**Crop-spraying hexacopter, 16 L**

**Who and why**
- Contractors and growers with small, wet or steep fields, where a tractor does damage or can't go.
- We sell through farm dealers, who also do the repairs. They need single parts that can be swapped with hand tools.

**Volume and cost**
- 300 a year.
- Cost to make: at most €3,500, with one set of batteries.

**Work**
- Carries 16 L (16 kg) of spray liquid.
- Hovers for 0.13 h (7.8 minutes) with a full tank, on no more than 5 kW.
- Empties a full tank within one flight.
- Sprays a swath of at least 4 m from 2 m above the crop.
- Full thrust is at least 1.7 times the take-off weight.

**Batteries**
- Uses the 44.4 V, 11 Ah packs that dealers stock: 91 x 206 x 62 mm, 2.7 kg each.
- Packs are changed in the field without tools.

**Transport**
- One person packs it down in five minutes without tools, with nothing loose to lose.
- Packed, it passes through a van's load bay 1,250 mm wide and under a shelf at 700 mm.
- Two people lift it: at most 28 kg with batteries and an empty tank.

**Loads**
- Survives a 2 g landing with a full tank.
- Batteries stay in place at 3 g forwards.

**Environment**
- Crop chemicals, dust, and a hose-down every evening.
- Flight electronics protected to IP65.
- The tank can be drained and its strainer cleaned by hand.

The designer's answer:

**What the brief works out to**

At the mass limit the aircraft takes off at 28 + 16 = 44 kg, or 432 N: 72 N from each rotor. A 2 g landing then puts 863 N on the ground, 216 N a leg. My estimate is lighter: 22 kg dry and 38 kg full. The aluminium pieces may bring that to 24.6 and 40.6 kg.

**1. Rotor size comes from the 5 kW**

Six 736 mm propellers sweep 2.55 m². At 38 kg (373 N) the ideal power is 373^1.5 / √(2 × 1.225 × 2.55) = 2.9 kW. With 58% of the battery's power reaching the air, that is 5.0 kW. Propellers of 610 mm would allow shorter arms, but need 6.0 kW. The motors stand 824 mm from the centre and from each other, which leaves 88 mm between tips.

Each motor drives its propeller directly.
- Hover takes 2.5 N m at 2,700 rpm, against 2.8 N m rated.
- Full throttle gives 130 N at 5.2 N m and 55 A. The controller is rated at 80 A.
- The lower of the two 6901 bearings takes those 130 N axially by itself, about a tenth of its static rating of some 1.4 kN.

**2. Two packs, between tank and hub**

The flight needs 0.13 h × 5 kW = 650 Wh. One pack holds 488 Wh, two hold 977 Wh. On top of the hub they would take the place of the electronics and their sealed cover. I strap them on a tray above the tank, close to the middle. They are lifted over a lip and drawn out rearwards.

The lips are 50 mm wide, 2 mm thick and stand 14 mm above the tray. At 3 g a pack pushes with 80 N, so 80 × 14 / 33 = 34 MPa at the lip's root; 5052-H32 yields at about 190 MPa.

**3. The tank hangs from the legs, and the legs end at the arm roots**

Tank, liquid, pump and packs weigh about 24 kg, or some 480 N at 2 g. Hung from the 2 mm hub plates, they would bend thin sheet. Instead two bars between the legs carry the tank. Each leg points at the middle of an arm's root clamp, and its socket is screwed through the lower plate into that clamp.

Legs and skid are one bent 20 x 1.5 mm tube a side. A leg's 216 N act 172 mm from its socket's mouth: 37 N m / 375 mm³ = 99 MPa, or twice that if one skid lands first. The 6061-T6 yields at about 275 MPa.

**4. Aluminium arms, for the price**

Carbon tubes would save about 0.5 kg in all. The mass limit doesn't need that, and the cost limit speaks against it. The tubes are 35 x 1 mm. At full throttle the clamp's mouth sees 130 N × 0.669 m = 87 N m, or 98 MPa. That is about the fatigue strength of 6061, so the tubes are 7075, with about 160 MPa less what fretting in the clamp takes, which a fatigue test has to show. The tip rises 12 mm. A 30 mm tube would be 15% lighter, but its tip would rise 19 mm.

**5. Arms fold sideways, under a screwed sleeve**

Folded downwards, the nozzles would swing in to about 180 mm from the centre, among the hoses. Sideways, they stay upright. The fold lies 442 mm out, so the blades, swung back along the arm, end 41 mm short of it. At 500 mm out they would reach across it. A fold of 110° lays each motor beside the next arm, inside a circle of 1,090 mm.

A latch at one side would leave the bending to one small hook. A captive sleeve with an M44 x 1.5 thread surrounds the joint and takes the load all round: 51 N m / 2,909 mm³ = 18 MPa at its thread relief. It comes off the thread in seven turns and slides back on the arm. A greased O-ring brakes it against shaking loose, and two disc springs on the pin hold a folded arm.

**6. Blades swing, bolts stay tight**

Each blade pulls with about 1.8 kN at full speed, an estimate to be confirmed by weighing. If the bolt clamped the blade, friction and tightness would depend on each other. So the blade turns on a 10 mm steel sleeve, spigoted into hub and cap, and the M5 bolt is tightened on that sleeve. In pull the blade's eye carries 1,800 N / (19.8 × 6.2 mm) = 15 MPa on average. The hole's edge sees several times that, so the eye needs a fatigue test. Lift also bends the neck: 65 N at about 0.25 m is 16 N m, less what the pull takes back as the blade flexes. Without that relief, some 190 MPa in the 24 x 6.4 mm neck would break moist PA6-GF30, which bears about 110 MPa. What remains has to be worked out, the neck thickened if it is too much, and the blade then tested.

**7. Spray from four arms**

Four 110-02 tips give about 0.8 L/min each at 3 bar, so 16 L last 5 minutes. The pump is rated for 5 L/min and 3.5 bar. Nozzles hang under the side and rear motors; the front pair carries none, so the front half of the aircraft stays out of the spray. The rear bodies are turned 60° on their stems, so all four fans lie across the flight line. Hoses run inside the arms, where branches can't catch them, up to a slot 138 mm short of the motor's axis.

Under the tank, the feed hoses for both sides start at a tee set level in front of the pump, 100 mm above level ground. From a lower, tilted tee the left one would dip to 10 mm, where stubble can touch it. Torn, it would spill crop chemicals at the feet of whoever refills the tank. As it is, it stays about 90 mm up.

**8. Water may enter the arms, not the hub**

Four of the arms have hose slots, so sealing them is hopeless. Rubber bungs close their roots, a foam strip seals the canopy's rim, and grommets seal the lower plate. The canopy's four screws, and those that enter the lower plate from below, have no seals in the model yet. The canopy's need sealing washers; the others need sealant under their heads and between leg sockets and plate. A mesh vent gives the barometer outside pressure. The motors' windings and the controllers in the open pods are potted.

**9. Processes for 300 a year**

- Hub plates, tray, housing covers, hub caps and pump mount: laser-cut sheet, with no tooling. The caps' spigot bores, with 0.04 mm of play, need reaming.
- Clamps, housings, blade hubs, sockets and brackets: milled 6061. Their bores and outlines suit few set-ups.
- Hinge halves (7075), sleeves and plugs: turned.
- Tank: rotation-moulded HDPE, as a blow mould costs more than this volume repays. Its size strays, so tray and pump mount have slots that point at the middle of their pattern. Inserts sit in blind bosses, so no screw pierces the wall.
- Canopy: vacuum-formed ASA, 1.5 mm, with 3° of draft.
- Blades: injection moulded, a left and a right hand; 3,600 a year repay the tools.

**Bought parts**

Motors, controllers, flight controller, antennas, pump, flow meter, nozzle bodies, push-in fittings, plugs, packs and fasteners.

**Assembly**

1. Fit the lower plate with seals, sockets, power board and root clamps.
2. Build each skid with its bar and leg sockets; screw it on from below.
3. Build each arm: bond and rivet the inner tube, pin the fold, slip on the lock sleeve, then bond and rivet the outer tube, whose rivet keeps the sleeve on. Fit the drive, and draw the leads through the bung.
4. Clamp the arms in the hub; fit side panels, upper plate and electronics.
5. Slide in the tank with pump and tray, leaving the brackets' pinch screws slack until it is in.
6. Fit nozzles and hoses, canopy, antennas, packs, and the propellers last.

**Service**

- A propeller comes off whole by four screws.
- A motor's plug passes a slot under its base, so no lead is cut.
- A skid comes off by eight socket screws and four tank screws, with the hub shut, once the ties on its bar are cut.
- The sump cap drains the tank and brings the strainer out.

**Check against the brief**

- 16 L: about 18 L to the neck by estimate; to be tested by filling.
- 0.13 h: needs 67% of the charge at 38 kg and about 73% at 40.6 kg; to be tested.
- 5 kW: missed at 40.6 kg, where hover takes 5.5 kW; 38 kg only just holds it, if 58% of the power does reach the air. Unless the first aircraft, weighed and hovering with a full tank, draws 5 kW or less, it needs propellers of at least 736 × 5.5 / 5.0 = 810 mm on longer arms, and stronger motors (2.5 × 40.6 / 38 × 810 / 736 = 2.9 N m in hover, against 2.8 N m rated); mass, thrust and packed size must then be worked out again.
- Tank emptied in one flight: 5 minutes by the tips' rating; to be tested.
- Swath of 4 m: the fans reach 7.4 m by geometry, but rotor wash narrows them; to be tested.
- Thrust: to be tested. The motors are rated for 780 N / 398 N = 1.96 at 40.6 kg, but the blades' necks are unproven in bending.
- Packs: changing them without tools is met, as straps and plugs open by hand. Both fit at nominal size, with 1 mm of play between the lips; if measured packs vary by more, the lips must stand wider.
- Draining and strainer by hand: met. The hose is first pulled from its push-fit elbow; the strainer then needs about 21 mm of drop, and the elbow stands 44 mm above level ground.
- Packed size: met, within 1,090 mm (limit 1,250) and 612 mm high (limit 700).
- Five minutes, one person: no tools and no loose parts; time to be tested.
- 28 kg: 22 to 24.6 kg by estimate; to be weighed.
- 2 g and 3 g: tubes and lips have margin; the leg sockets' 10 mm flanges, when one skid lands first, and the inserts' hold in the plastic are to be tested.
- IP65 and chemicals: to be tested, once the hub's screws are sealed.
- €3,500: not costed, which has to be done before release. Aluminium for carbon, laser-cut sheet and the rotation-moulded tank serve it.
- Single parts by hand tools: missed for the speed controllers, whose leads pass the bungs only without their soldered plugs. They need a plug in the motor housing. Tubes are bonded to their hinges, so a bent one takes a new arm; the buyer has to say whether that will do.

Weak spots:
- Taller stubble can still tear the hoses under the tank: the sump hose hangs some 47 mm above level ground, the left feed hose about 90 mm. They need a sheath. How it is held along the bends, and kept off the fittings' collets, which it could press open, has to be worked out. The outlet elbow and the flow meter, at 44 and 52 mm, can be struck too.
- There is no stop button. The motors are disarmed by radio, and the battery plugs are the isolators. Those plugs lie inside the ring of propellers, so the flight controller is also set to stop the motors by itself when the radio link fails on the ground, and this has to be tested.
- The folds' stiffness under a hand-tight sleeve still has to be measured.

To the buyer: the model that follows still has the 736 mm propellers, bare hoses under the tank, unsealed screws in canopy and lower plate, and speed controllers whose supply and signal leads have no plug in the motor housing. The last three hold up its release, and so do the costing, until it is done, and the blades and the automatic motor stop, until they have passed their tests. So do the propellers and motors, unless the first aircraft hovers with a full tank on no more than 5 kW.

design.py (build123d, millimetres) builds the pieces and their assembly, and ends with product, the parts list, where each made piece names the folder of its shop programs. Its other words: bodies: what moves as one, the first standing still; joins: how the copies of a body hold; joints: a tree, each at 0 in the pose drawn; stops: copies that meet at the end of a range; cables: drawn only; order: each copy with the way it comes from, and how far; show: about six seconds of the product at work; carries: the load of its use; yearly: how many are made in a year; spec: the ratings, loads, sizes and flows of such a product; drives: what moves each axis; tools: tool points with their payload; balances: it walks, flies, swims or balances. Part 1 of 4:

FILE: design.py
"""Crop-spraying hexacopter, 16 L: six folding arms, an underslung tank and four pressure nozzles. The front is -y."""
import functools
import math

from build123d import *


# Layout
ARMS, MOTOR_R, FOLD_R, ARM_Z = 6, 824, 442, 508
SIDE_ARMS, SPRAY_ARMS, FRONT_ARMS = (0, 3), (0, 1, 2, 3), (4, 5)
ROTOR_ANGLES = (100, 88, 74, 95, 87, 98)
CLEAR = {3: 3.4, 4: 4.5, 5: 5.5, 6: 6.6}
PITCH = {3: 0.5, 4: 0.7, 5: 0.8, 6: 1}
LEAD_IN = 0.5
EDGE_BREAK = 0.3  # on both faces of the hub plates and the battery tray; cut, but not drawn

# Hub
HUB_HALF, PLATE_T, PLATE_CORNER = 24, 2, 12
LOWER_Z, UPPER_Z = ARM_Z - HUB_HALF - PLATE_T, ARM_Z + HUB_HALF
FLOOR_Z, DECK_Z = LOWER_Z + PLATE_T, UPPER_Z + PLATE_T
LOWER_CORNERS = [(89, 222), (131, 181), (179, 115)]
UPPER_CORNERS = [(72, 206), (160, 106)]
WINDOW_D, WINDOWS = 44, [(105, 85), (-105, 85), (105, -85), (-105, -85), (0, 165), (0, -165), (0, -110)]  # in the upper plate
EAR_X, EAR_Y, EAR_W = 190, 42, 26
PILLARS = [(52, 192), (148, 104)]
PILLAR_D = 6
PANEL_L, PANEL_T, TAB_L, TAB_X, TAB_PLAY = 60, 2, 12, 18, 0.2
PANELS = [(0, 198, 0), (0, -198, 0), (151, 66, 90), (-151, 66, 90), (151, -66, 90), (-151, -66, 90)]
BUSH_HOLE, AERIAL_LEAD, AERIAL_HOLES, HOSE_HOLE_R = 10, 3, [(118, 62), (-118, 62)], 77  # sealing grommets
CLAMP_R, CLAMP_L, CLAMP_SHOULDER, CLAMP_WAY, CLAMP_CORNER = 100, 55, 3, 31, 2
CLAMP_FACE = [(27.5, 7), (16, HUB_HALF), (-16, HUB_HALF), (-21, 8)]  # upper half
CLAMP_PCD, ROOT_PIN_HOLE, ROOT_PIN_ROOM = 40, 4.1, 9
PINCH_X, PINCH_Y, PINCH_SEAT, SLIT = (12, 43), 22.5, 7, 1.5
BUNG_D, BUNG_L, BUNG_GRIP = 34.5, 6, 0.5  # each hole is so much smaller than its lead or hose
BREATHER, BREATHER_HOLE, BREATHER_AT = (19, 0.3), 10, WINDOWS[-1]  # a mesh vent in the lower plate gives the barometer the outside pressure
RIM_STRIP, RIM_GAP = (8, 4), 2.6  # foam under the canopy's rim, squeezed by 35%
SEAL_D, SEAL_BORE, SEAL_L, SEAL_FOOT, SEAL_R_SIDE, SEAL_R = 48, 33.4, 22, HUB_HALF - RIM_GAP, 157, 210
BOARD, BOARD_HOLES, BOARD_LIFT = (120, 90, 2.4), (110, 80), 10
BOARD_Z = FLOOR_Z + BOARD_LIFT
PLUG_R, ARM_PLUG, PLUG_POLES, PLUG_ANCHORS = 36, (32, 16, 8), 7.2, (6, 13.5, 1.7, 0.6)  # XT60PW
AUX_PLUG, AUX_POLES, AUX_PADS = (10.2, 5.2, 20), 5, [(-48, -24), (48, 24)]  # XT30UPB
STUD_X, STUD, STUD_SPIGOT, LUG_T, LUG_L = (9, 24), (12, 9), 7, 1.2, 24  # battery terminals on the board
INLET_Y, INLET, INLET_FLANGE, INLET_SCREW_X = (150, 180), (40, 20, 26), (60, 26, 4), 25  # a socket for each pack
MAIN_PLUG, MAIN_NOSE, MAIN_POLE_X = (42, 22, 28), (34, 14, 12), 9
M8_AT, M8_HOLE, M8_FLANGE, M8_TAIL, M8_PLUG_L = [(-118, -84), (-128, -58)], 10.2, 3, 12, 37  # sockets for the pump (three poles) and the flow meter (four), so that neither plug fits the other's
HATCH, SHELF, SHELF_HOLES, SHELF_Y = 132, (176, 84, 2), (160, 70), -10  # the shelf comes off, and the board lifts out through the hatch
SHELF_Z = DECK_Z + BOARD_LIFT
SHELF_TOP = SHELF_Z + SHELF[2]
AVIONICS = {  # size and place
    "Flight controller": ((54, 72, 17), (0, SHELF_Y, SHELF_TOP)),
    "Bus hub": ((32, 56, 12), (-64, SHELF_Y, SHELF_TOP)),
    "Radio receiver": ((32, 50, 13), (64, SHELF_Y, SHELF_TOP)),
    "Power module": ((36, 54, 13), (0, 108, DECK_Z)),
}
TAPE, TAPE_T = (30, 44), 2
SIGNAL_PLUG, SIGNAL_DEPTH = (8, 4.2, 7), 4  # JST GH
PORTS = {  # each unit's sockets: the way they face, then place along that side and height
    "Flight controller": [*((a, u, 5) for a in (90, 270) for u in (-18, 0, 18)), (270, -18, 12), (270, 0, 12), (90, 0, 12), (0, 0, 6), (180, 0, 6)],
    "Bus hub": [(0, 0, 6), (90, -6, 6), (90, 6, 6)],
    "Radio receiver": [(180, 0, 6)],
    "Power module": [(270, -8, 6)],
}

# Canopy: y, half width, then x of the ledge and of the ridge, then height of shoulder, ridge and valley above the rim
CANOPY_ROWS = [
    (-220, 88, 66, 48, 72, 74, 73), (-180, 128, 92, 68, 70, 86, 82), (-145, 155, 112, 74, 65, 96, 90),
    (-112, 175, 128, 77, 61, 104, 96), (-80, 177, 138, 80, 59, 110, 99), (-20, 176, 142, 85, 58, 115, 100), (45, 176, 146, 94, 63, 109, 93),
    (90, 177, 152, 106, 70, 98, 85), (114, 175, 150, 110, 72, 91, 83), (145, 155, 130, 98, 70, 83, 77), (180, 128, 104, 78, 67, 74, 70),
    (220, 88, 66, 48, 63, 64, 63),
]
CANOPY_Z, CANOPY_WALL, CANOPY_DRAFT, CANOPY_EDGE, CANOPY_END_EDGE = FLOOR_Z + RIM_GAP, 1.5, 3, 11, 8
DIMPLES, DIMPLE_D, DIMPLE_DRAFT, DIMPLE_EDGE, POST_L = [(x, y) for x in (-120, 120) for y in (-45, 45)], 14, 30, 3.5, 20
NOTCH_W = 46

# Arm
TUBE_D, TUBE_WALL, TUBE_BORE = 35, 1, 35.1
PIN_Y, PIN_D, PIN_L, LUG_R, LUG_ROOT, LUG_ROOM = 15, 5, 22, 5, 3.2, 8
FORK, SHIM, DISC, DISC_H = (-7.1, 5.8), (10, 5.1, 0.5), (10, 5.2, 1), 1.05  # two nested disc springs, 1.25 high when free, brake the fold
TONGUE = (FORK[0] + 0.05, FORK[1] - DISC_H - SHIM[2])
PIN_PRESS, PIN_RUN = PIN_D - 0.02, PIN_D + 0.05  # reamed: tight in the fork, running in the tongue
FOLD_ANGLE = 110  # the motor housing then lies beside the next arm
NOSE_D, NOSE_L, CABLE_BORE, BELL_MOUTH, BARREL_D = 41.8, 10, 19, (22, 3), 38.5
LOCK_THREAD, LOCK_PITCH, LOCK_THREAD_L, LOCK_RELIEF = 44, 1.5, 10, 2.5
INNER_L, INNER_SEAT, INNER_RIVET = 56, 14, 44
OUTER_L, OUTER_SEAT, OUTER_RIVET, FLANGE_L = 76, 17, 69, 16
RIVET_D, RIVET_HOLE, RIVET_HEAD, RIVET_GRIP = 3.2, 3.3, (6.7, 1.3), 2.85  # blind rivet that backs up each bonded tube
LAND_D, RING_X, RING_GROOVE, RING_BORE, RING_CORD = 44.4, -25.3, (42, 2.1), 42, 1.5  # greased O-ring behind the thread, squeezed by 13%
SLEEVE_SKIRT, SLEEVE_MOUTH, MOUTH_ANGLE = 44.6, 1.5, 15  # the bore that rides over the ring, and its lead-in
SLEEVE_D, SLEEVE_LIP, SLEEVE_BORE, SLEEVE_NECK, SLEEVE_EDGE, SLEEVE_RELIEF = 48, 5, 42, 38.8, 2.5, (44.4, 4)
SLEEVE_START, THREAD_END, SLEEVE_END = -28, -NOSE_L - LOCK_THREAD_L, FLANGE_L + SLEEVE_LIP
SLEEVE_TRAVEL = OUTER_RIVET - 3.5 - SLEEVE_END  # as far as the rivet's head

# Motor housing, about the motor's axis at the arm's height
POD_R, POD_DECK, POD_HALF, POD_WALL, POD_ROOF, POD_REAR, POD_REAR_W, POD_STEP = 45, 10, 20.5, 2.5, 4, -62, 62, -49
POD_NOSE, POD_NOSE_W, POD_BLEND, POD_BROW = 55, 40, 7, 7
COLLAR_END, COLLAR_SEAT, COLLAR_WAY, COLLAR_EAR, COLLAR_EAR_H = -107, -62, 26, 30, 14
COLLAR_SCREWS, COLLAR_SCREW_Y, COLLAR_PIN_X = (-101, -90), 25, -78
SAW_D, SAW_X, SAW_Y = 40, -85, 35.5
COVER_T, COVER_SCREWS, BOSS_R = 4, [(28, 28.5), (28, -28.5), (-46, 29.5), (-46, -29.5)], 4.5
PHASE_SLOT, PHASE_Y = (18, 14), -28  # passes the motor's plug, and lies under the motor's base
LAMP, LAMP_WAY = (8, 28, 10), 7
ESC, ESC_X, ESC_SCREWS = (58, 38, 15), -10, [(-33, 13), (-33, -13)]
PHASE_PLUG, PHASE_AT, LAMP_PLUG, LAMP_AT = (13, 14), (-8, 26, -11), (6, 9), (-18, -22.5, -16)  # sealed plugs on the controller's flanks
INNER_TUBE_R = CLAMP_R + CLAMP_SHOULDER
INNER_TUBE_L = FOLD_R - INNER_SEAT - INNER_TUBE_R
OUTER_TUBE_L = MOTOR_R + COLLAR_SEAT - FOLD_R - OUTER_SEAT

# Motor and propeller
MOTOR_D, MOTOR_H, MOTOR_BASE, MOTOR_PCD, STATOR_D, STATOR_Z, STATOR_H, TEETH, POLES = 80, 38, 6, 44, 71, 11, 18, 24, 28
SHAFT_D, BEARING_D, BEARING_W, BEARING_Z = 12, 24, 6, (4, 26)  # bearing 6901
PROP_D, PIVOT_X, ROOT_R, ROOT_T = 736, 26, 15, 6.2
PIVOT_D, PIVOT_SPIGOT, PIVOT_BORE, ROOT_BORE = 10, 7, 5.2, 10.2  # a sleeve, spigoted into hub and cap, takes the blade's pull of 1.8 kN
SPIGOT_PLAY, SPIGOT_SEAT, SPIGOT_L = 0.04, 1.5, (1.4, 2.8)
WASHER, WAVE_WASHER = (20, 10.5, 1), (16, 10.2, 0.2, 0.8)  # the wave washer is 1.23 high when free
HUB_T, HUB_W, HUB_POSTS, HUB_CAP_T, HUB_PILOT, HUB_PILOT_D = 11, 26, (8, 26), 3, 3, 10
NUT_SLOT, HUB_SCREW_SEAT, KEY_WAY = (8.2, 8), 5, 6
HUB_SCREWS = [(x, y) for x in (-8, 8) for y in (-8, 8)]
HUB_GAP = ROOT_T + 2 * WASHER[2] + WAVE_WASHER[3]
BLADE_SWING, BLADE_LEAD, BLADE_LAG, BLADE_LAND = 85, 126, 117, 0.8
# Blade: distance from the pivot, chord, blade angle, thickness
BLADE_ROWS = [(6, 24, 0, 6), (12, 24, 0, 6), (20, 24, 1, 6.4), (45, 40, 14, 5.8), (80, 65, 21, 4.8), (125, 63, 17, 4.2), (190, 53, 12, 3.6),
              (260, 42, 9, 2.9), (320, 31, 7, 2.2), (336, 25, 7, 1.9), (PROP_D / 2 - PIVOT_X, 16, 7, 1.6)]
AEROFOIL = [(0, 0), (0.03, 0.42), (0.12, 0.8), (0.32, 1), (0.55, 0.87), (0.8, 0.48), (1, 0)]
PIVOT_CHORD, CAMBER = 0.42, 0.035

# Landing gear
SKID_X, SKID_Z, SKID_HALF, LEG_LEAN, LEG_SPLAY, LEG_D, LEG_WALL, LEG_BEND = 304, 18, 330, 21.6, 18.6, 20, 1.5, 50
FOOT_Y, FOOT_L, FOOT_END_D = 222, 44, 27
BAR_Z, PLUG_D, PLUG_HEAD, PLUG_SPIGOT = 236, 24, 24, 22
CRUSH_D, CRUSH_BORE, CRUSH_L = 8, 5.3, 18  # sleeve that keeps a bar bolt from flattening the leg
SOCKET_W, SOCKET_L, SOCKET_SEAT, SOCKET_BOLT = 28, 50, 20, 37
SOCKET_HEEL, SOCKET_FLANGE, SOCKET_CROOK = 103, 10, 7  # the heel reaches in under the root clamp
BRACKET_Y, BRACKET_W, BRACKET_D, BRACKET_FOOT, BRACKET_RISE, BRACKET_EAR = (-55, 92), 22, 29, 5, 27, 24
BRACKET_FOOT_W, BRACKET_SCREWS, BRACKET_BLEND = 38, (-12, 12), 4.2
LEG_TIE_AT = 240

# Tank: each face as a point on it and its outward normal; faces with an x are on both sides
TANK_X, TANK_TOP, TANK_WALL, TANK_EDGE = 177, 345, 3, 14
CAP_TILT, NECK_AT = 18, (0, -266, 318)
NECK_WAY = (0, -math.sin(math.radians(CAP_TILT)), math.cos(math.radians(CAP_TILT)))
SUMP_Y, SUMP_Z, PAD_Z, PAD_X = -128, 104, 134, 52
TANK_BODY = [((TANK_X, 0, 0), (1, 0, 0)), ((0, 0, TANK_TOP), (0, 0, 1)), ((0, -203, 0), (0, -1, 0)), ((0, 185, 0), (0, 1, 0)),
             ((TANK_X, 0, 292), (4, 0, 3)), ((TANK_X, -140, 0), (1, -1, 0)), ((TANK_X, 0, 246), (6, 0, -5)),
             ((0, -203, 162), (0, 1, -6.2))]
TANK_FUNNEL = [((0, 0, SUMP_Z), (0, 0, -1)), ((0, 0, 235), (0, 0, 1)), ((32, 0, SUMP_Z), (3, 0, -4)), ((112, 0, 0), (1, 0, 0)),
               ((0, SUMP_Y - 32, SUMP_Z), (0, -4, -3)), ((0, -198, 0), (0, -1, 0)), ((0, SUMP_Y + 32, SUMP_Z), (0, 1, -2))]
TANK_PAD = [((PAD_X, 0, PAD_Z), (10, 0, -2)), ((0, 0, PAD_Z), (0, 0, -1)), ((0, 0, 235), (0, 0, 1)), ((0, -120, 0), (0, -1, 0)), ((0, 48, PAD_Z), (0, 2, -1))]
TANK_BROW = [((82, 0, 0), (1, 0, 0)), ((0, -224, 0), (0, -1, 0)), ((0, -150, 0), (0, 1, 0)), ((0, 0, 322), (0, 0, 1)), ((0, -224, 186), (0, -1, -2))]
TANK_NOSE = [((72, 0, 0), (1, 0, 0)), (NECK_AT, NECK_WAY), ((0, -190, 0), (0, 1, 0)), ((0, -334, 296), (0, -NECK_WAY[2], NECK_WAY[1])),
             ((0, -224, 198), (0, -2, -3))]
TANK_RIDGE = [((22, 0, 0), (1, 0, 0)), ((0, 0, 334), (0, 0, 1)), ((0, 0, 260), (0, 0, -1)), ((0, -130, 0), (0, -1, 0)), ((0, 130, 0), (0, 1, 0))]  # vents the rear hump
TANK_SMALL_EDGE, TANK_BLEND = 8, 6
SADDLE, SADDLE_FLANK = (-92, 96, 58), 30  # hollow across the top, under the tray
# Moulded necks: diameter, height, corner radius, hole; their threads: crest diameter, pitch, crest width, start, turns
FILLER_NECK, FILLER_THREAD = (125, 26, 6, 106), (130, 6, 1.6, 5.5, 1.5)
SUMP_NECK, SUMP_THREAD = (42, 16, 4, 27), (46, 4, 0.8, 3, 2)
THREAD_FLANK, THREAD_PLAY, GROOVE_PLAY, RELIEF_OVER = 15, 0.5, 0.4, 0.2
CAP_D, CAP_H, CAP_TOP, CAP_RIBS, CAP_RIB = 135, 28, 3, 24, 2
CAP_RELIEF, CAP_CORNER, CAP_DRAFT, GASKET_T, GASKET_SQUEEZE = (14, 22.5), 0.8, 0.6, 2, 0.3
VENT_AT, TETHER_AT, VENT_HOLE, VENT_D, TETHER_D, VENT_STRAP, VENT_CROWN = (14, 6), (-34, -18), 8, 22, 18, (7, 2), 4
VENT_BARB, VENT_BORE = 0.7, 4
SUMP_D, SUMP_GAP, SUMP_FLOOR, SUMP_EDGE = 52, 1, 12, 4
SUMP_RELIEF, STRAINER, STRAINER_SEAT, STRAINER_RIM = (9.5, 15), (24, 26), 4, (29, 1.5)  # the gasket keeps the strainer in the sump cap by its rim
PORT_THREAD, PORT_PITCH = 13.16, 1.337  # G1/4
INSERT, INSERT_POCKET = (8, 11), 12.5
SPARE_INSERT_Y = 135
# The distance between two inserts strays by 0.8 mm and 0.8% as the tank shrinks. What is screwed to them has ISO 273 coarse holes, or slots of that width under large washers.
TANK_CLEAR, TRAY_FLOAT, MOUNT_FLOAT, SLOT_WASHER = 5.8, 4, 2, (15, 5.3, 1)
TRAY, TRAY_SCREWS = (264, 300, 2), [(x, y) for x in (-112, 112) for y in (-132, 132)]
LIP_W, LIP_H, LIP_BEND, LIP_WINDOW, PACK_PLAY = 50, 16, 2, (56, 38), 0.5  # lanced stops at both ends of each pack
PACK, PACK_Y, STRAP_Y, STRAP, GRIP_PAD = (91, 206, 62), 25, (-35, 78), (25, 1.5), (170, 25, 2)  # the flight battery, strapped on the tray
PUMP, PUMP_AT, PUMP_SCREWS = (123, 76, 52), (0, 4), [(x, y) for x in (-52, 52) for y in (-32, 32)]
PAD_SCREWS = [(x, y) for x in (-28, 28) for y in (-18, 28)]
MOUNT_T, METER_AT, METER_D, METER_L = 4, (-95, -70, 74), 44, 56
MOUNT_Z = PAD_Z - MOUNT_T
MAIN_TEE, SIDE_TEE_Y = (26, -71, 100), 8
LEAD_TIE_Y, BUNDLE_D = -125, 8

# Nozzle, below the arm's centre line
HOLDER_D, HOLDER_FLANGE, HOLDER_CUP, HOLDER_NECK, HOLDER_L, HOLDER_PCD, HOLDER_SCREW = 46, 2, (40, 18.5), 23, 83, 32, 71
STEM_D, STEM_WALL, STEM_TOP, STEM_L, STEM_SLOT, STEM_SLOT_AT = 16, 1, 52, 152, (28, 8), 76
NOZZLE_SOCKET, NOZZLE_L, VALVE_DROP, RED_CAP = 16, 52, 26, (32, 30)
FAN_TURNS = (0, -60, 60, 0)  # each body is turned on its stem so that all four fans lie across the line of flight
HOLDER_Z = -POD_HALF - COVER_T
NOZZLE_Z = -STEM_TOP - STEM_L + NOZZLE_SOCKET
UNION_AT, UNION_LEAN, UNION_L = (-57, 0, -56), 35, 40
HOSE_SLOT, HOSE_SLOT_R = (36, 12), 686

# Antenna
MAST_D, MAST_FOOT, MAST_LEAN, MAST_REACH, MAST_HEAD, MAST_BEND, MAST_BELOW = 6, 28, 30, 43, 18, 12, 9
MAST_THREAD, MAST_FLAT, MAST_FLATS, MAST_HOLE, MAST_TIE_AT = 20, 2.2, (22, 11), 6.2, 0.6  # a flat on each end sets the compass heading
MAST_RISE = MAST_FOOT + MAST_REACH / math.tan(math.radians(MAST_LEAN)) + MAST_HEAD
SEAT_D, SEAT_H, SEAT_DISC, PUCK = 48, 12, 2, (70, 15)
SEAT_BORE, SEAT_DEPTH, SEAT_SCREW_Z, PUCK_SCREWS = 6.1, 9, 4, [(17, 0), (-17, 0)]

UP, DOWN = (Align.CENTER, Align.CENTER, Align.MIN), (Align.CENTER, Align.CENTER, Align.MAX)


def sin(a):
    return math.sin(math.radians(a))


def cos(a):
    return math.cos(math.radians(a))


def tan(a):
    return math.tan(math.radians(a))


def polar(r, a):
    return r * cos(a), r * sin(a)


def turned(point, a):
    return point[0] * cos(a) - point[1] * sin(a), point[0] * sin(a) + point[1] * cos(a)


def four(points):
    return [(sx * x, sy * y) for x, y in points for sx in (1, -1) for sy in (1, -1)]


def ring_of(corners):
    """The corners of one quarter, mirrored into a closed outline."""
    right = [(x, -y) for x, y in corners] + corners[::-1]
    return right + [(-x, -y) for x, y in right]


def spun(points, axis=Axis.Z):
    """A half section and the axis to revolve it about: (radius, z) about Z, or (x, radius) about X."""
    with BuildSketch(Plane.XZ if axis == Axis.Z else Plane.XY) as half:
        Polygon(*points, align=None)
    return half.sketch, axis


def turning(points, axis=Axis.Z):
    with BuildPart() as part:
        revolve(*spun(points, axis))
    return part.part


def rod(start, way, d, length):
    """A cylinder from a point along a direction: the tool of a hole."""
    return Solid.make_cylinder(d / 2, length, Plane(start, z_dir=way))


def tapped(start, way, d, depth):
    """A blind tapped hole, with its core hole three pitches deeper."""
    return rod(start, way, d, depth) + rod(start, way, d - PITCH[d], depth + 3 * PITCH[d])


def blend(rows, x):
    """The row at x, on curves that pass through the given rows and never overshoot them."""
    steps = [b[0] - a[0] for a, b in zip(rows, rows[1:])]
    rates = [[(v - u) / h for u, v in zip(a, b)] for a, b, h in zip(rows, rows[1:], steps)]
    slopes = [rates[0], *([2 * p * q / (p + q) if p * q > 0 else 0 for p, q in zip(a, b)] for a, b in zip(rates, rates[1:])), rates[-1]]
    k = max(i for i in range(len(steps)) if i == 0 or rows[i][0] <= x)
    h, t = steps[k], (x - rows[k][0]) / steps[k]
    return [(1 + 2 * t) * (1 - t) ** 2 * a + t * (1 - t) ** 2 * h * p + t * t * (3 - 2 * t) * b + t * t * (t - 1) * h * q
            for a, b, p, q in zip(rows[k], rows[k + 1], slopes[k], slopes[k + 1])]


# ---------------------------------------------------------------- canopy

def canopy_section(y, wall, below):
    """Skirt, shoulder, ledge, cheek, ridge and valley at y, with every corner blended."""
    _, half, ledge, ridge, shoulder_h, ridge_h, valley_h = blend(CANOPY_ROWS, y)
    flare = (blend(CANOPY_ROWS, y + 0.1)[1] - blend(CANOPY_ROWS, y - 0.1)[1]) / 0.2
    half -= wall * math.hypot(1, flare)
    lean = tan(CANOPY_DRAFT)
    slide = wall * math.tan(math.atan2(ridge_h - shoulder_h, ledge - ridge) / 2)
    right = [(half + below * lean, -below), (half - shoulder_h * lean, shoulder_h - wall), (ledge - slide, shoulder_h + 1 - wall), (ridge - slide, ridge_h + 1 - wall)]
    corners = [Vector(x, y * (1 - z * lean / CANOPY_ROWS[-1][0]), z) for x, z in [*right, (0, valley_h - 3 - wall), *((-x, z) for x, z in right[::-1])]]
    blends = [CANOPY_EDGE - wall, 0.2 * (half - ledge), 0.2 * (ledge - ridge), 0.75 * ridge]
    edges, last = [], corners[0]
    for a, b, c, size in zip(corners, corners[1:], corners[2:], blends + blends[-2::-1]):
        start, end = b + (a - b).normalized() * size, b + (c - b).normalized() * size
        edges += [Edge.make_line(last, start), Edge.make_bezier(start, b, end, weights=[1, 0.75, 1])]
        last = end
    return Wire([*edges, Edge.make_line(last, corners[-1]), Edge.make_line(corners[-1], corners[0])])


@functools.cache
def canopy_body(wall, below):
    """The canopy's outside (wall 0) or inside as a solid, run on below the rim."""
    end = CANOPY_ROWS[-1][0] - wall
    with BuildPart() as body:
        add(Solid.make_loft([canopy_section(end * k / 20, wall, below) for k in range(-20, 21)]))
        ends = body.faces().filter_by(GeomType.PLANE).filter_by(lambda face: abs(face.center().Y) > end / 2)
        fillet(ends.edges().filter_by(lambda edge: edge.center().Z > 0), CANOPY_END_EDGE - wall)
        with Locations(*[(x, y, DECK_Z + POST_L + CANOPY_WALL - wall - CANOPY_Z) for x, y in DIMPLES]):
            floor = DIMPLE_D / 2 + wall * tan(45 - DIMPLE_DRAFT / 2)
            Cone(floor, floor + 40 * tan(DIMPLE_DRAFT), 40, align=UP, mode=Mode.SUBTRACT)
        fillet(body.faces().filter_by(GeomType.CONE).edges().filter_by(GeomType.BSPLINE), DIMPLE_EDGE - wall)
    return body.part


def make_canopy():
    outside, inside = canopy_body(0, 4), canopy_body(CANOPY_WALL, 8)
    with BuildPart() as canopy:
        add(outside)
        split(bisect_by=Plane.XY)
        for k in range(ARMS):
            with BuildSketch(Plane((*polar(CLAMP_R + CLAMP_L, 60 * k), 0), x_dir=(*polar(1, 60 * k + 90), 0), z_dir=(*polar(1, 60 * k), 0))):
                with Locations((0, ARM_Z - CANOPY_Z - 20)):
                    SlotCenterToCenter(40, NOTCH_W, rotation=90)
            extrude(amount=100, mode=Mode.SUBTRACT)
        add(inside, mode=Mode.SUBTRACT)
        add([rod((x, y, 0), (0, 0, 1), CLEAR[3], 150) for x, y in DIMPLES], mode=Mode.SUBTRACT)
    return canopy.part


# ---------------------------------------------------------------- tank

def faceted(faces, radius, wall):
    """A convex body between its faces, drawn in by wall, with all edges rounded."""
    with BuildPart() as body:
        Box(1000, 1000, 1000)
        for point, normal in faces:
            for side in (1, -1) if normal[0] else (1,):
                way = Vector(side * normal[0], *normal[1:]).normalized()
                split(bisect_by=Plane(Vector(side * point[0], *point[1:]) - way * wall, z_dir=way), keep=Keep.BOTTOM)
        fillet(body.edges(), radius - wall)
    return body.part


def creases(body):
    """The edges at which two faces meet at an angle."""
    sides = {}
    for face in body.faces():
        for edge in face.edges():
            sides.setdefault(edge, []).append(face)
    return [e for e, faces in sides.items() if len(faces) == 2 and e.length > 0.01 and faces[0].normal_at(e @ 0.5).get_angle(faces[1].normal_at(e @ 0.5)) > 1]


@functools.cache
def tank_body(wall):
    """The tank's outside (wall 0) or inside: body with its saddle, then ridge, funnel, pump pad, brow and nose, each blended in."""
    trunk, lobes = faceted(TANK_BODY, TANK_EDGE, wall), [faceted(faces, TANK_SMALL_EDGE, wall) for faces in (TANK_RIDGE, TANK_FUNNEL, TANK_PAD, TANK_BROW, TANK_NOSE)]
    front, rear, depth = SADDLE
    with BuildPart() as body:
        add(trunk)
        with BuildSketch(Plane.YZ) as saddle:
            Polygon((front - SADDLE_FLANK, TANK_TOP + depth), (front + SADDLE_FLANK, TANK_TOP - depth), (rear - SADDLE_FLANK, TANK_TOP - depth), (rear + SADDLE_FLANK, TANK_TOP + depth), align=None)
            fillet(saddle.vertices(), TANK_EDGE)
            if wall:
                offset(amount=wall)
        extrude(amount=2 * TANK_X, both=True, mode=Mode.SUBTRACT)
        fillet(creases(body.part), TANK_SMALL_EDGE - wall)
        for lobe in lobes:
            add(lobe)
            fillet(creases(body.part), TANK_BLEND + wall)
    return body.part


NECK = Location(Plane(NECK_AT, x_dir=(1, 0, 0), z_dir=NECK_WAY))
SUMP = Pos(0, SUMP_Y, SUMP_Z) * Rot(180, 0, 0)
NECKS = [(NECK, FILLER_NECK, FILLER_THREAD), (SUMP, SUMP_NECK, SUMP_THREAD)]


def helix(root, crest, pitch, tip, start, turns):
    """A right-hand trapezoidal thread about z, half a turn to each solid."""
    foot = tip + (crest - root + 1) * tan(THREAD_FLANK)
    section = Face(Wire.make_polygon([(root / 2 - 0.5, 0, -foot / 2), (crest / 2, 0, -tip / 2), (crest / 2, 0, tip / 2), (root / 2 - 0.5, 0, foot / 2)]))
    half = Solid.sweep(section, Wire([Edge.make_helix(pitch, pitch / 2, root / 2)]), is_frenet=True)
    return [Pos(0, 0, start + k * pitch / 2) * Rot(0, 0, 180 * k) * half for k in range(round(2 * turns))]


def neck(size, wall):
    d, height, corner, _ = size
    with BuildPart() as part:
        with Locations((0, 0, -2 * TANK_WALL)):
            Cylinder(d / 2 - wall, height + 2 * TANK_WALL - wall, align=UP)
        fillet(part.edges().filter_by(GeomType.CIRCLE).sort_by(Axis.Z)[-1], corner - wall)
    return part.part


def insert_boss(wall):
    """The pocket of an insert (wall 0), or the plastic that closes round it."""
    with BuildPart() as boss:
        with Locations((0, 0, 1)):
            Cylinder(INSERT[0] / 2 + wall, INSERT_POCKET + 1 + wall, align=DOWN)
        if wall:
            fillet(boss.edges().filter_by(GeomType.CIRCLE).sort_by(Axis.Z)[0], wall)
    return boss.part


def tank_inserts():
    """Where an insert sits in the wall, and the way out: brackets, spare pair, tray, pump mount."""
    bracket_ys = [y + step for y in BRACKET_Y for step in BRACKET_SCREWS]
    sides = [((s * TANK_X, y, BAR_Z + BRACKET_RISE), (s, 0, 0)) for ys in (bracket_ys, (SPARE_INSERT_Y,)) for s in (1, -1) for y in ys]
    return sides + [((x, y, TANK_TOP), (0, 0, 1)) for x, y in TRAY_SCREWS] + [((x, y, PAD_Z), (0, 0, -1)) for x, y in PAD_SCREWS]


@functools.cache
def tank_form(wall):
    """The body as it leaves the mould, with both threaded necks still shut, and the bosses of the inserts."""
    plain, boss, necks = tank_body(wall), insert_boss(wall), [place * neck(size, wall) for place, size, _ in NECKS]
    with BuildPart() as form:
        add([plain, *necks])
        if wall:
            fillet(creases(form.part), wall)
        else:
            for place, size, thread in NECKS:
                add([place * ridge for ridge in helix(size[0], *thread)])
        add([Location(Plane(at, z_dir=way)) * boss for at, way in tank_inserts()], mode=Mode.SUBTRACT)
    return form.part


def make_tank():
    outside, inside = tank_form(0), tank_form(TANK_WALL)
    with BuildPart() as tank:
        add(outside)
        add(inside, mode=Mode.SUBTRACT)
        add([place * rod((0, 0, height + 1), (0, 0, -1), hole, TANK_WALL + 2) for place, (_, height, _, hole), _ in NECKS], mode=Mode.SUBTRACT)
    return tank.part


# ---------------------------------------------------------------- blade

def blade_stations():
    first, last = BLADE_ROWS[0][0], BLADE_ROWS[-1][0]
    return [blend(BLADE_ROWS, first + (last - first) * (1 - cos(25 + 140 * k / 24) / cos(25)) / (1 - cos(165) / cos(25))) for k in range(25)]


def blade_growth(x):
    """From 0 at the symmetric root to 1 where the aerofoil is fully arched."""
    return min(max((x - BLADE_ROWS[2][0]) / 50, 0), 1)


def blade_arch(x, chord, angle):
    """The cambered line from leading to trailing edge, as (y, z)."""
    return [((PIVOT_CHORD - f) * chord * cos(angle), chord * ((PIVOT_CHORD - f) * sin(angle) + blade_growth(x) * CAMBER * 4 * f * (1 - f))) for f, _ in AEROFOIL]


def blade_section(x, chord, angle, thickness, hand):
    """The aerofoil at x: round-backed and hollow below, with a land at both edges."""
    back = 0.5 + 0.3 * blade_growth(x)
    skins = [[Vector(x, hand * y, z + land + share * t * (thickness - BLADE_LAND)) for (y, z), (_, t) in zip(blade_arch(x, chord, angle), AEROFOIL)]
             for share, land in ((back, BLADE_LAND / 2), (back - 1, -BLADE_LAND / 2))]
    run = [f ** 0.8 for f, _ in AEROFOIL]
    upper, lower = skins
    return Wire([Edge.make_spline(upper, parameters=run), Edge.make_line(upper[-1], lower[-1]), Edge.make_spline(lower, parameters=run), Edge.make_line(lower[0], upper[0])])


def blade(hand):
    with BuildPart() as part:
        add(Solid.make_loft([blade_section(*row, hand) for row in blade_stations()]))
        revolve(*spun([(0, -ROOT_T / 2), (ROOT_R - 0.2, -ROOT_T / 2), (ROOT_R, 0), (ROOT_R - 0.2, ROOT_T / 2), (0, ROOT_T / 2)]))
        Cylinder(ROOT_BORE / 2, 2 * ROOT_T, mode=Mode.SUBTRACT)
    return part.part


def make_blade_ccw():
    return blade(1)


def make_blade_cw():
    return blade(-1)


# ---------------------------------------------------------------- hub

def on_arms(points):
    return [turned(p, 60 * k) for k in range(ARMS) for p in points]


def leg_top():
    """Where the rear right leg's centre line meets the lower plate, and the way down the leg."""
    way = Vector(sin(LEG_LEAN) * cos(LEG_SPLAY), sin(LEG_SPLAY), -cos(LEG_LEAN) * cos(LEG_SPLAY))
    length = (SKID_Z - LOWER_Z) / way.Z
    return Vector(SKID_X, SKID_HALF, SKID_Z) - way * length, way, length


LEG_TOP, LEG_WAY, LEG_L = leg_top()
LEG_TILT, LEG_HEADING = math.degrees(math.acos(-LEG_WAY.Z)), math.degrees(math.atan2(LEG_WAY.Y, LEG_WAY.X))
# Each leg points at the middle of a root clamp, and its socket is screwed through the plate into that clamp.
LEG_SKEW = 60 - LEG_HEADING
CLAMP_MID = turned((LEG_TOP.X, LEG_TOP.Y), -60)[0] + turned((LEG_TOP.X, LEG_TOP.Y), -60)[1] / tan(LEG_SKEW)
HEEL_MID = -math.dist((LEG_TOP.X, LEG_TOP.Y), polar(CLAMP_MID, 60))
CLAMP_SCREWS = [(CLAMP_MID + x, y) for x, y in four([polar(CLAMP_PCD / 2, 2 * LEG_SKEW)])]
KEEL_SCREWS = [(CLAMP_MID + s * CLAMP_PCD / 2, 0) for s in (1, -1)]
SOCKET_SCREWS = [(HEEL_MID + u, v) for u, v in four([polar(CLAMP_PCD / 2, LEG_SKEW)])]
CLAMP_HOLES, SIDE_CLAMP_HOLES = on_arms(CLAMP_SCREWS), [turned(p, 60 * k) for k in SIDE_ARMS for p in CLAMP_SCREWS]
SOCKET_HOLES = four([(LEG_TOP.X + turned(p, LEG_HEADING)[0], LEG_TOP.Y + turned(p, LEG_HEADING)[1]) for p in SOCKET_SCREWS])
BOARD_POSTS = four([(BOARD_HOLES[0] / 2, BOARD_HOLES[1] / 2)])
SHELF_POSTS = [(x, y + SHELF_Y) for x, y in four([(SHELF_HOLES[0] / 2, SHELF_HOLES[1] / 2)])]
HOSE_HOLES = [polar(HOSE_HOLE_R, 60 * k) for k in SPRAY_ARMS]
KEY_HOLES = on_arms([(CLAMP_R + x, PINCH_Y) for x in PINCH_X])  # a key reaches each arm's pinch screws
INLET_SCREWS = [(s * INLET_SCREW_X, y) for y in INLET_Y for s in (1, -1)]
MAST_HOLES = [(EAR_X, EAR_Y), (-EAR_X, EAR_Y)]
TAB_SLOTS = [((x + turned((u, 0), a)[0], y + turned((u, 0), a)[1]), a) for x, y, a in PANELS for u in (-TAB_X, TAB_X)]
TAB_SLOT_L, TAB_SLOT_W = TAB_L + TAB_PLAY, PANEL_T + TAB_PLAY
TAB_SLOT_ENDS = [[(x + u, y + v) for u, v in (polar(s * TAB_SLOT_L / 2, a) for s in (-1, 1))] for (x, y), a in TAB_SLOTS]


def tab_slots():
    with BuildSketch() as slots:
        with Locations(*[Location(at, a) for at, a in TAB_SLOTS]):
            SlotCenterToCenter(TAB_SLOT_L, TAB_SLOT_W)
    return slots.sketch


def bored(holes):
    """Round holes as a sketch, from pairs of a diameter and its places."""
    with BuildSketch() as circles:
        for d, places in holes:
            with Locations(*places):
                Circle(d / 2)
    return circles.sketch


LOWER_HOLES = [(CLEAR[4], SIDE_CLAMP_HOLES + SOCKET_HOLES), (CLEAR[3], four(PILLARS) + BOARD_POSTS + INLET_SCREWS), (BUSH_HOLE, AERIAL_HOLES + HOSE_HOLES), (M8_HOLE, M8_AT),
               (BREATHER_HOLE, [BREATHER_AT])]
UPPER_HOLES = [(CLEAR[4], CLAMP_HOLES), (CLEAR[3], four(PILLARS) + DIMPLES + SHELF_POSTS), (CLEAR[5], KEY_HOLES), (ROOT_PIN_ROOM, on_arms([(CLAMP_MID, 0)])), (WINDOW_D, WINDOWS)]


def lower_outline():
    with BuildSketch() as outline:
        Polygon(*ring_of(LOWER_CORNERS), align=None)
        fillet(outline.vertices(), PLATE_CORNER)
    return outline.sketch


def mast_hole():
    """Keyed to the flat on the mast's foot."""
    with BuildSketch() as hole:
        Circle(MAST_HOLE / 2)
        split(bisect_by=Plane.XZ.offset(-MAST_FLAT - 0.1))
    return hole.sketch


def make_lower_plate():
    plan, keyed = lower_outline(), mast_hole()
    with BuildPart() as plate:
        with BuildSketch() as outline:
            add(plan)
            with Locations((0, EAR_Y)):
                SlotCenterToCenter(2 * EAR_X, EAR_W)
            fillet([v for v in outline.vertices() if abs(abs(v.X) - LOWER_CORNERS[-1][0]) < 0.1 and abs(v.Y - EAR_Y) < EAR_W], 4)
            add([bored(LOWER_HOLES), tab_slots()], mode=Mode.SUBTRACT)
            with Locations(*[Location(at, a) for at, a in zip(MAST_HOLES, (0, 180))]):
                add(keyed, mode=Mode.SUBTRACT)
            with Locations(*[(0, y) for y in INLET_Y]):
                RectangleRounded(INLET[0] + 0.4, INLET[1] + 0.4, 3, mode=Mode.SUBTRACT)
        extrude(amount=PLATE_T)
    return plate.part


def make_upper_plate():
    with BuildPart() as plate:
        with BuildSketch() as outline:
            Polygon(*ring_of(UPPER_CORNERS), align=None)
            fillet(outline.vertices(), PLATE_CORNER)
            with Locations((0, SHELF_Y)):
                RectangleRounded(HATCH, HATCH, PLATE_CORNER, mode=Mode.SUBTRACT)
            add([bored(UPPER_HOLES), tab_slots()], mode=Mode.SUBTRACT)
        extrude(amount=PLATE_T)
    return plate.part


def make_avionics_shelf():
    """Stands over the hatch on four spacers"""
    with BuildPart() as shelf:
        with BuildSketch():
            with Locations((0, SHELF_Y)):
                RectangleRounded(*SHELF[:2], 8)
            add(bored([(CLEAR[3], SHELF_POSTS)]), mode=Mode.SUBTRACT)
        extrude(amount=SHELF[2])
    return shelf.part


def make_side_panel():
    """Stands between the plates on four tabs, with a relief beside each; the lower ones are bedded in sealant"""
    with BuildPart() as panel:
        with BuildSketch():
            Rectangle(PANEL_L, 2 * HUB_HALF)
            with Locations((-TAB_X, 0), (TAB_X, 0)):
                Rectangle(TAB_L, 2 * HUB_HALF + 2 * PLATE_T - 1)
            with Locations(*four([(TAB_X + s * (TAB_L + 3.4) / 2, HUB_HALF) for s in (1, -1)])):
                Circle(1.7, mode=Mode.SUBTRACT)
            SlotOverall(PANEL_L - 20, HUB_HALF - 4, mode=Mode.SUBTRACT)
        extrude(amount=PANEL_T)
    return panel.part


def make_root_clamp():
    """Slit block that grips an arm between the plates. The arm runs along x, stops on a shoulder and is clocked by a pin screw from above"""
    mid, bore = CLAMP_MID - CLAMP_R, TUBE_BORE / 2
    with BuildPart() as clamp:
        with BuildSketch(Plane.YZ) as face:
            Polygon(*CLAMP_FACE, *((y, -z) for y, z in CLAMP_FACE[::-1]), align=None)
            fillet(face.vertices(), CLAMP_CORNER)
        extrude(amount=CLAMP_L)
        revolve(*spun([(0, 0), (0, CLAMP_WAY / 2 + LEAD_IN), (LEAD_IN, CLAMP_WAY / 2), (CLAMP_SHOULDER, CLAMP_WAY / 2), (CLAMP_SHOULDER, bore), (CLAMP_L - LEAD_IN, bore),
                       (CLAMP_L, bore + LEAD_IN), (CLAMP_L, 0)], Axis.X), mode=Mode.SUBTRACT)
        Box(2 * CLAMP_L, 2 * HUB_HALF, SLIT, align=(Align.CENTER, Align.MIN, Align.CENTER), mode=Mode.SUBTRACT)
        add([tapped((x - CLAMP_R, y, s * HUB_HALF), (0, 0, -s), 4, 13) for x, y in CLAMP_SCREWS for s in (1, -1)], mode=Mode.SUBTRACT)
        add([rod((mid, 0, 0), (0, 0, 1), 4, HUB_HALF), *(rod((x - CLAMP_R, y, 0), (0, 0, -1), 4, HUB_HALF) for x, y in KEEL_SCREWS)], mode=Mode.SUBTRACT)
        add([rod((x, PINCH_Y, z), (0, 0, s), d, HUB_HALF) for x in PINCH_X for z, s, d in ((PINCH_SEAT, 1, 8), (0, 1, CLEAR[4]), (0, -1, 4))], mode=Mode.SUBTRACT)
    return clamp.part


def tube(d, bore, length):
    with BuildPart() as part:
        with BuildSketch():
            Circle(d / 2)
            Circle(bore / 2, mode=Mode.SUBTRACT)
        extrude(amount=length)
    return part.part


def make_arm_seal():
    """Fills the canopy's notch round an arm; its flat foot, toward x, stands on the rim strip."""
    with BuildPart() as seal:
        with BuildSketch() as face:
            Circle(SEAL_D / 2)
            split(bisect_by=Plane.YZ, keep=Keep.BOTTOM)
            Rectangle(SEAL_FOOT, SEAL_D, align=(Align.MIN, Align.CENTER))
            fillet(face.vertices().group_by(Axis.X)[-1], 1)
            Circle(SEAL_BORE / 2, mode=Mode.SUBTRACT)
        extrude(amount=SEAL_L)
    return seal.part


# What runs in an arm: diameter, place in the bung and place at the fold, as (y, z)
LOOM = {"plus": (4, (5.5, 2), (1, 2.6)), "minus": (4, (-5.5, 2), (1, -2.6)), "signal": (3.5, (0, 8), (-2.4, 4.7)), "hose": (6, (0, -5), (-3.5, 0))}
LEADS = ("plus", "minus", "signal")
BUNG_HOLES = {name: (d - BUNG_GRIP, place) for name, (d, place, _) in LOOM.items()}


def bung(strands):
    """Solid rubber that grips the loom, and shuts the tube's root against water. The leads get their plugs once they are through it"""
    with BuildPart() as part:
        with BuildSketch():
            Circle(BUNG_D / 2)
            add(bored([(d, [place]) for name, (d, place) in BUNG_HOLES.items() if name in strands]), mode=Mode.SUBTRACT)
        extrude(amount=BUNG_L)
    return part.part


def make_spray_arm_bung():
    return bung(LOOM)


def make_front_arm_bung():
    return bung(LEADS)


# Plated holes, plus and minus, with their drill: two pairs of battery terminals, six arm plugs, and the plugs of pump and power module
TERMINALS = [*(((x, 0), (-x, 0), STUD_SPIGOT + 0.2) for x in STUD_X), *((turned((PLUG_R, PLUG_POLES / 2), 60 * k), turned((PLUG_R, -PLUG_POLES / 2), 60 * k), 2.7) for k in range(ARMS)),
             *(((x + AUX_POLES / 2, y), (x - AUX_POLES / 2, y), 1.8) for x, y in AUX_PADS)]


def make_power_board():
    ahead, apart, length, width = PLUG_ANCHORS
    with BuildPart() as board:
        with BuildSketch():
            RectangleRounded(*BOARD[:2], 3)
            add(bored([(3.2, BOARD_POSTS), *((d, [plus, minus]) for plus, minus, d in TERMINALS)]), mode=Mode.SUBTRACT)
            with PolarLocations(PLUG_R + ahead, ARMS):
                with GridLocations(0, apart, 1, 2):
                    SlotOverall(length, width, mode=Mode.SUBTRACT)
        extrude(amount=BOARD[2])
    return board.part


def make_foam_pad():
    with BuildPart() as pad:
        with BuildSketch():
            RectangleRounded(*TAPE, 3)
        extrude(amount=TAPE_T)
    return pad.part


# ---------------------------------------------------------------- arm

INNER_TUBE_HOLES, ROOT_PIN_X = [INNER_TUBE_L + INNER_SEAT - INNER_RIVET], CLAMP_MID - INNER_TUBE_R
OUTER_TUBE_HOLES = [OUTER_RIVET - OUTER_SEAT, OUTER_TUBE_L + COLLAR_PIN_X - COLLAR_SEAT]
HOSE_SLOT_X = HOSE_SLOT_R - FOLD_R - OUTER_SEAT


def arm_tube(length, holes):
    with BuildPart() as part:
        with BuildSketch(Plane.YZ):
            Circle(TUBE_D / 2)
            Circle(TUBE_D / 2 - TUBE_WALL, mode=Mode.SUBTRACT)
        extrude(amount=length)
        add([rod((x, 0, 0), (0, 0, -1), RIVET_HOLE, TUBE_D) for x in holes], mode=Mode.SUBTRACT)
    return part.part


def make_inner_tube():
    """The hole for the root's pin screw is drilled in one jig with the rivet's, so the fold pin and the motor stand upright."""
    plain = arm_tube(INNER_TUBE_L, INNER_TUBE_HOLES)
    with BuildPart() as part:
        add(plain)
        add(rod((ROOT_PIN_X, 0, 0), (0, 0, 1), ROOT_PIN_HOLE, TUBE_D), mode=Mode.SUBTRACT)
    return part.part


def make_outer_tube():
    """The spray hose leaves by a slot in the underside."""
    plain = arm_tube(OUTER_TUBE_L, OUTER_TUBE_HOLES)
    with BuildPart() as part:
        add(plain)
        with BuildSketch():
            with Locations((HOSE_SLOT_X, 0)):
                SlotOverall(*HOSE_SLOT)
        extrude(amount=-TUBE_D, mode=Mode.SUBTRACT)
    return part.part


def knuckle_waste(side):
    """What is cut off a hinge half that lies toward side: the butt face, the round lug and the slope that stops the fold."""
    slope = (side * 30 * sin(FOLD_ANGLE / 2), PIN_Y + 30 * cos(FOLD_ANGLE / 2))
    with BuildSketch() as waste:
        Polygon((0, -30), (0, PIN_Y), slope, (-side * 20, slope[1]), (-side * 20, -30), align=None)
        with Locations((0, PIN_Y)):
            Circle(LUG_R, mode=Mode.SUBTRACT)
        fillet([v for v in waste.vertices() if abs(math.hypot(v.X, v.Y - PIN_Y) - LUG_R) < 0.01 and v.X * side > -0.01], LUG_ROOT)
    return waste.sketch


LAND_X = THREAD_END - LOCK_RELIEF
INNER_OUTSIDE = [(LUG_R, NOSE_D / 2), (-NOSE_L, NOSE_D / 2), (-NOSE_L - 1.1, LOCK_THREAD / 2), (THREAD_END, LOCK_THREAD / 2), (THREAD_END, NOSE_D / 2), (LAND_X, NOSE_D / 2),
                 (LAND_X, LAND_D / 2), (SLEEVE_START, LAND_D / 2), (SLEEVE_START, BARREL_D / 2), (-INNER_L + LEAD_IN, BARREL_D / 2), (-INNER_L, BARREL_D / 2 - LEAD_IN)]
OUTER_OUTSIDE = [(-LUG_R, NOSE_D / 2), (FLANGE_L, NOSE_D / 2), (FLANGE_L, BARREL_D / 2), (OUTER_L - LEAD_IN, BARREL_D / 2), (OUTER_L, BARREL_D / 2 - LEAD_IN)]


def socket_inside(side, length, seat):
    """Tube socket with its shoulder, then the way for the loom: a funnel behind and a bell mouth at the fold."""
    bell, depth = BELL_MOUTH
    return [(side * length, TUBE_BORE / 2 + LEAD_IN), (side * (length - LEAD_IN), TUBE_BORE / 2), (side * seat, TUBE_BORE / 2), (side * seat, TUBE_D / 2 - 3),
            (side * (seat - 4), CABLE_BORE / 2), (side * depth, CABLE_BORE / 2), (0, bell / 2), (-side * LUG_R, bell / 2)]

def make_inner_hinge():
    groove, width = RING_GROOVE
    with BuildPart() as half:
        revolve(*spun(INNER_OUTSIDE + socket_inside(-1, INNER_L, INNER_SEAT), Axis.X))
        revolve(*spun([(RING_X - width / 2, groove / 2), (RING_X + width / 2, groove / 2), (RING_X + width / 2, LAND_D), (RING_X - width / 2, LAND_D)], Axis.X), mode=Mode.SUBTRACT)
        extrude(knuckle_waste(-1), 30, both=True, mode=Mode.SUBTRACT)
        with Locations((-LUG_ROOM, 0, FORK[0])):
            Box(20, 30, FORK[1] - FORK[0], align=Align.MIN, mode=Mode.SUBTRACT)
        add([rod((0, PIN_Y, -30), (0, 0, 1), PIN_PRESS, 60), rod((-INNER_RIVET, 0, 0), (0, 0, -1), RIVET_HOLE, 30)], mode=Mode.SUBTRACT)
    return half.part


def make_outer_hinge():
    with BuildPart() as half:
        revolve(*spun(OUTER_OUTSIDE + socket_inside(1, OUTER_L, OUTER_SEAT), Axis.X))
        extrude(knuckle_waste(1), 30, both=True, mode=Mode.SUBTRACT)
        add([rod((0, PIN_Y, z), (0, 0, s), 2 * LUG_ROOM, 30) for z, s in zip(TONGUE, (-1, 1))], mode=Mode.SUBTRACT)
        add([rod((0, PIN_Y, -30), (0, 0, 1), PIN_RUN, 60), rod((OUTER_RIVET, 0, 0), (0, 0, -1), RIVET_HOLE, 30)], mode=Mode.SUBTRACT)
    return half.part


SLEEVE_OUTSIDE = [(SLEEVE_START, SLEEVE_D / 2 - LEAD_IN), (SLEEVE_START + LEAD_IN, SLEEVE_D / 2), (SLEEVE_END - 2 * SLEEVE_EDGE, SLEEVE_D / 2), (SLEEVE_END, SLEEVE_D / 2 - SLEEVE_EDGE)]
SKIRT_INSIDE = [(SLEEVE_START, SLEEVE_SKIRT / 2 + SLEEVE_MOUTH * tan(MOUTH_ANGLE)), (SLEEVE_START + SLEEVE_MOUTH, SLEEVE_SKIRT / 2), (THREAD_END - 0.3, SLEEVE_SKIRT / 2), (THREAD_END, LOCK_THREAD / 2)]


def make_lock_sleeve():
    """Screws over the fold (M44 x 1.5), pulls the butt faces together and carries the bending load. Only its smooth skirt meets the O-ring."""
    relief, width = SLEEVE_RELIEF
    inside = [(SLEEVE_END, SLEEVE_NECK / 2), (FLANGE_L, SLEEVE_NECK / 2), (FLANGE_L, SLEEVE_BORE / 2), (-NOSE_L + width, SLEEVE_BORE / 2),
              (-NOSE_L + width, relief / 2), (-NOSE_L, relief / 2), (-NOSE_L, LOCK_THREAD / 2), *SKIRT_INSIDE[::-1]]
    with BuildPart() as sleeve:
        revolve(*spun(SLEEVE_OUTSIDE + inside, Axis.X))
    return sleeve.part


# ---------------------------------------------------------------- motor housing and propeller hub

MOTOR_SCREWS = [polar(MOTOR_PCD / 2, 45 + 90 * k) for k in range(4)]
HOLDER_SCREWS = [polar(HOLDER_PCD / 2, 45 + 90 * k) for k in range(4)]


def pod_drop(inset, rear):
    """Round under the motor and tapered toward the arm."""
    flank = math.degrees(math.atan2(POD_REAR_W / 2, POD_REAR) - math.acos(POD_R / math.hypot(POD_REAR, POD_REAR_W / 2)))
    x, y = polar(POD_R - inset, flank)
    half = y - (rear - x) / tan(flank)
    with BuildSketch() as drop:
        with BuildLine():
            Polyline((x, y), (rear, half), (rear, -half), (x, -y))
            ThreePointArc((x, -y), (POD_R - inset, 0), (x, y))
        make_face()
    return drop.sketch


def pod_plan():
    drop = pod_drop(0, POD_REAR)
    with BuildSketch() as plan:
        add(drop)
        with Locations((POD_NOSE / 2, 0)):
            RectangleRounded(POD_NOSE, POD_NOSE_W, 4)
        fillet([v for v in plan.vertices() if v.X > 10 and abs(math.hypot(v.X, v.Y) - POD_R) < 0.01], POD_BLEND)
    return plan.sketch


def pod_room():
    drop = pod_drop(POD_WALL, POD_REAR + 6)
    with BuildSketch() as room:
        add(drop)
        with Locations(*COVER_SCREWS):
            Circle(BOSS_R, mode=Mode.SUBTRACT)
        offset(amount=-4.2)
        offset(amount=4.2)
    return room.sketch


def collar_face():
    with BuildSketch() as face:
        Circle(POD_HALF)
        with Locations((COLLAR_EAR / 2, 0)):
            RectangleRounded(COLLAR_EAR, COLLAR_EAR_H, 1)
        fillet([v for v in face.vertices() if v.X > 0 and abs(math.hypot(v.X, v.Y) - POD_HALF) < 0.01 and abs(v.Y) > 1], 5.2)
    return face.sketch
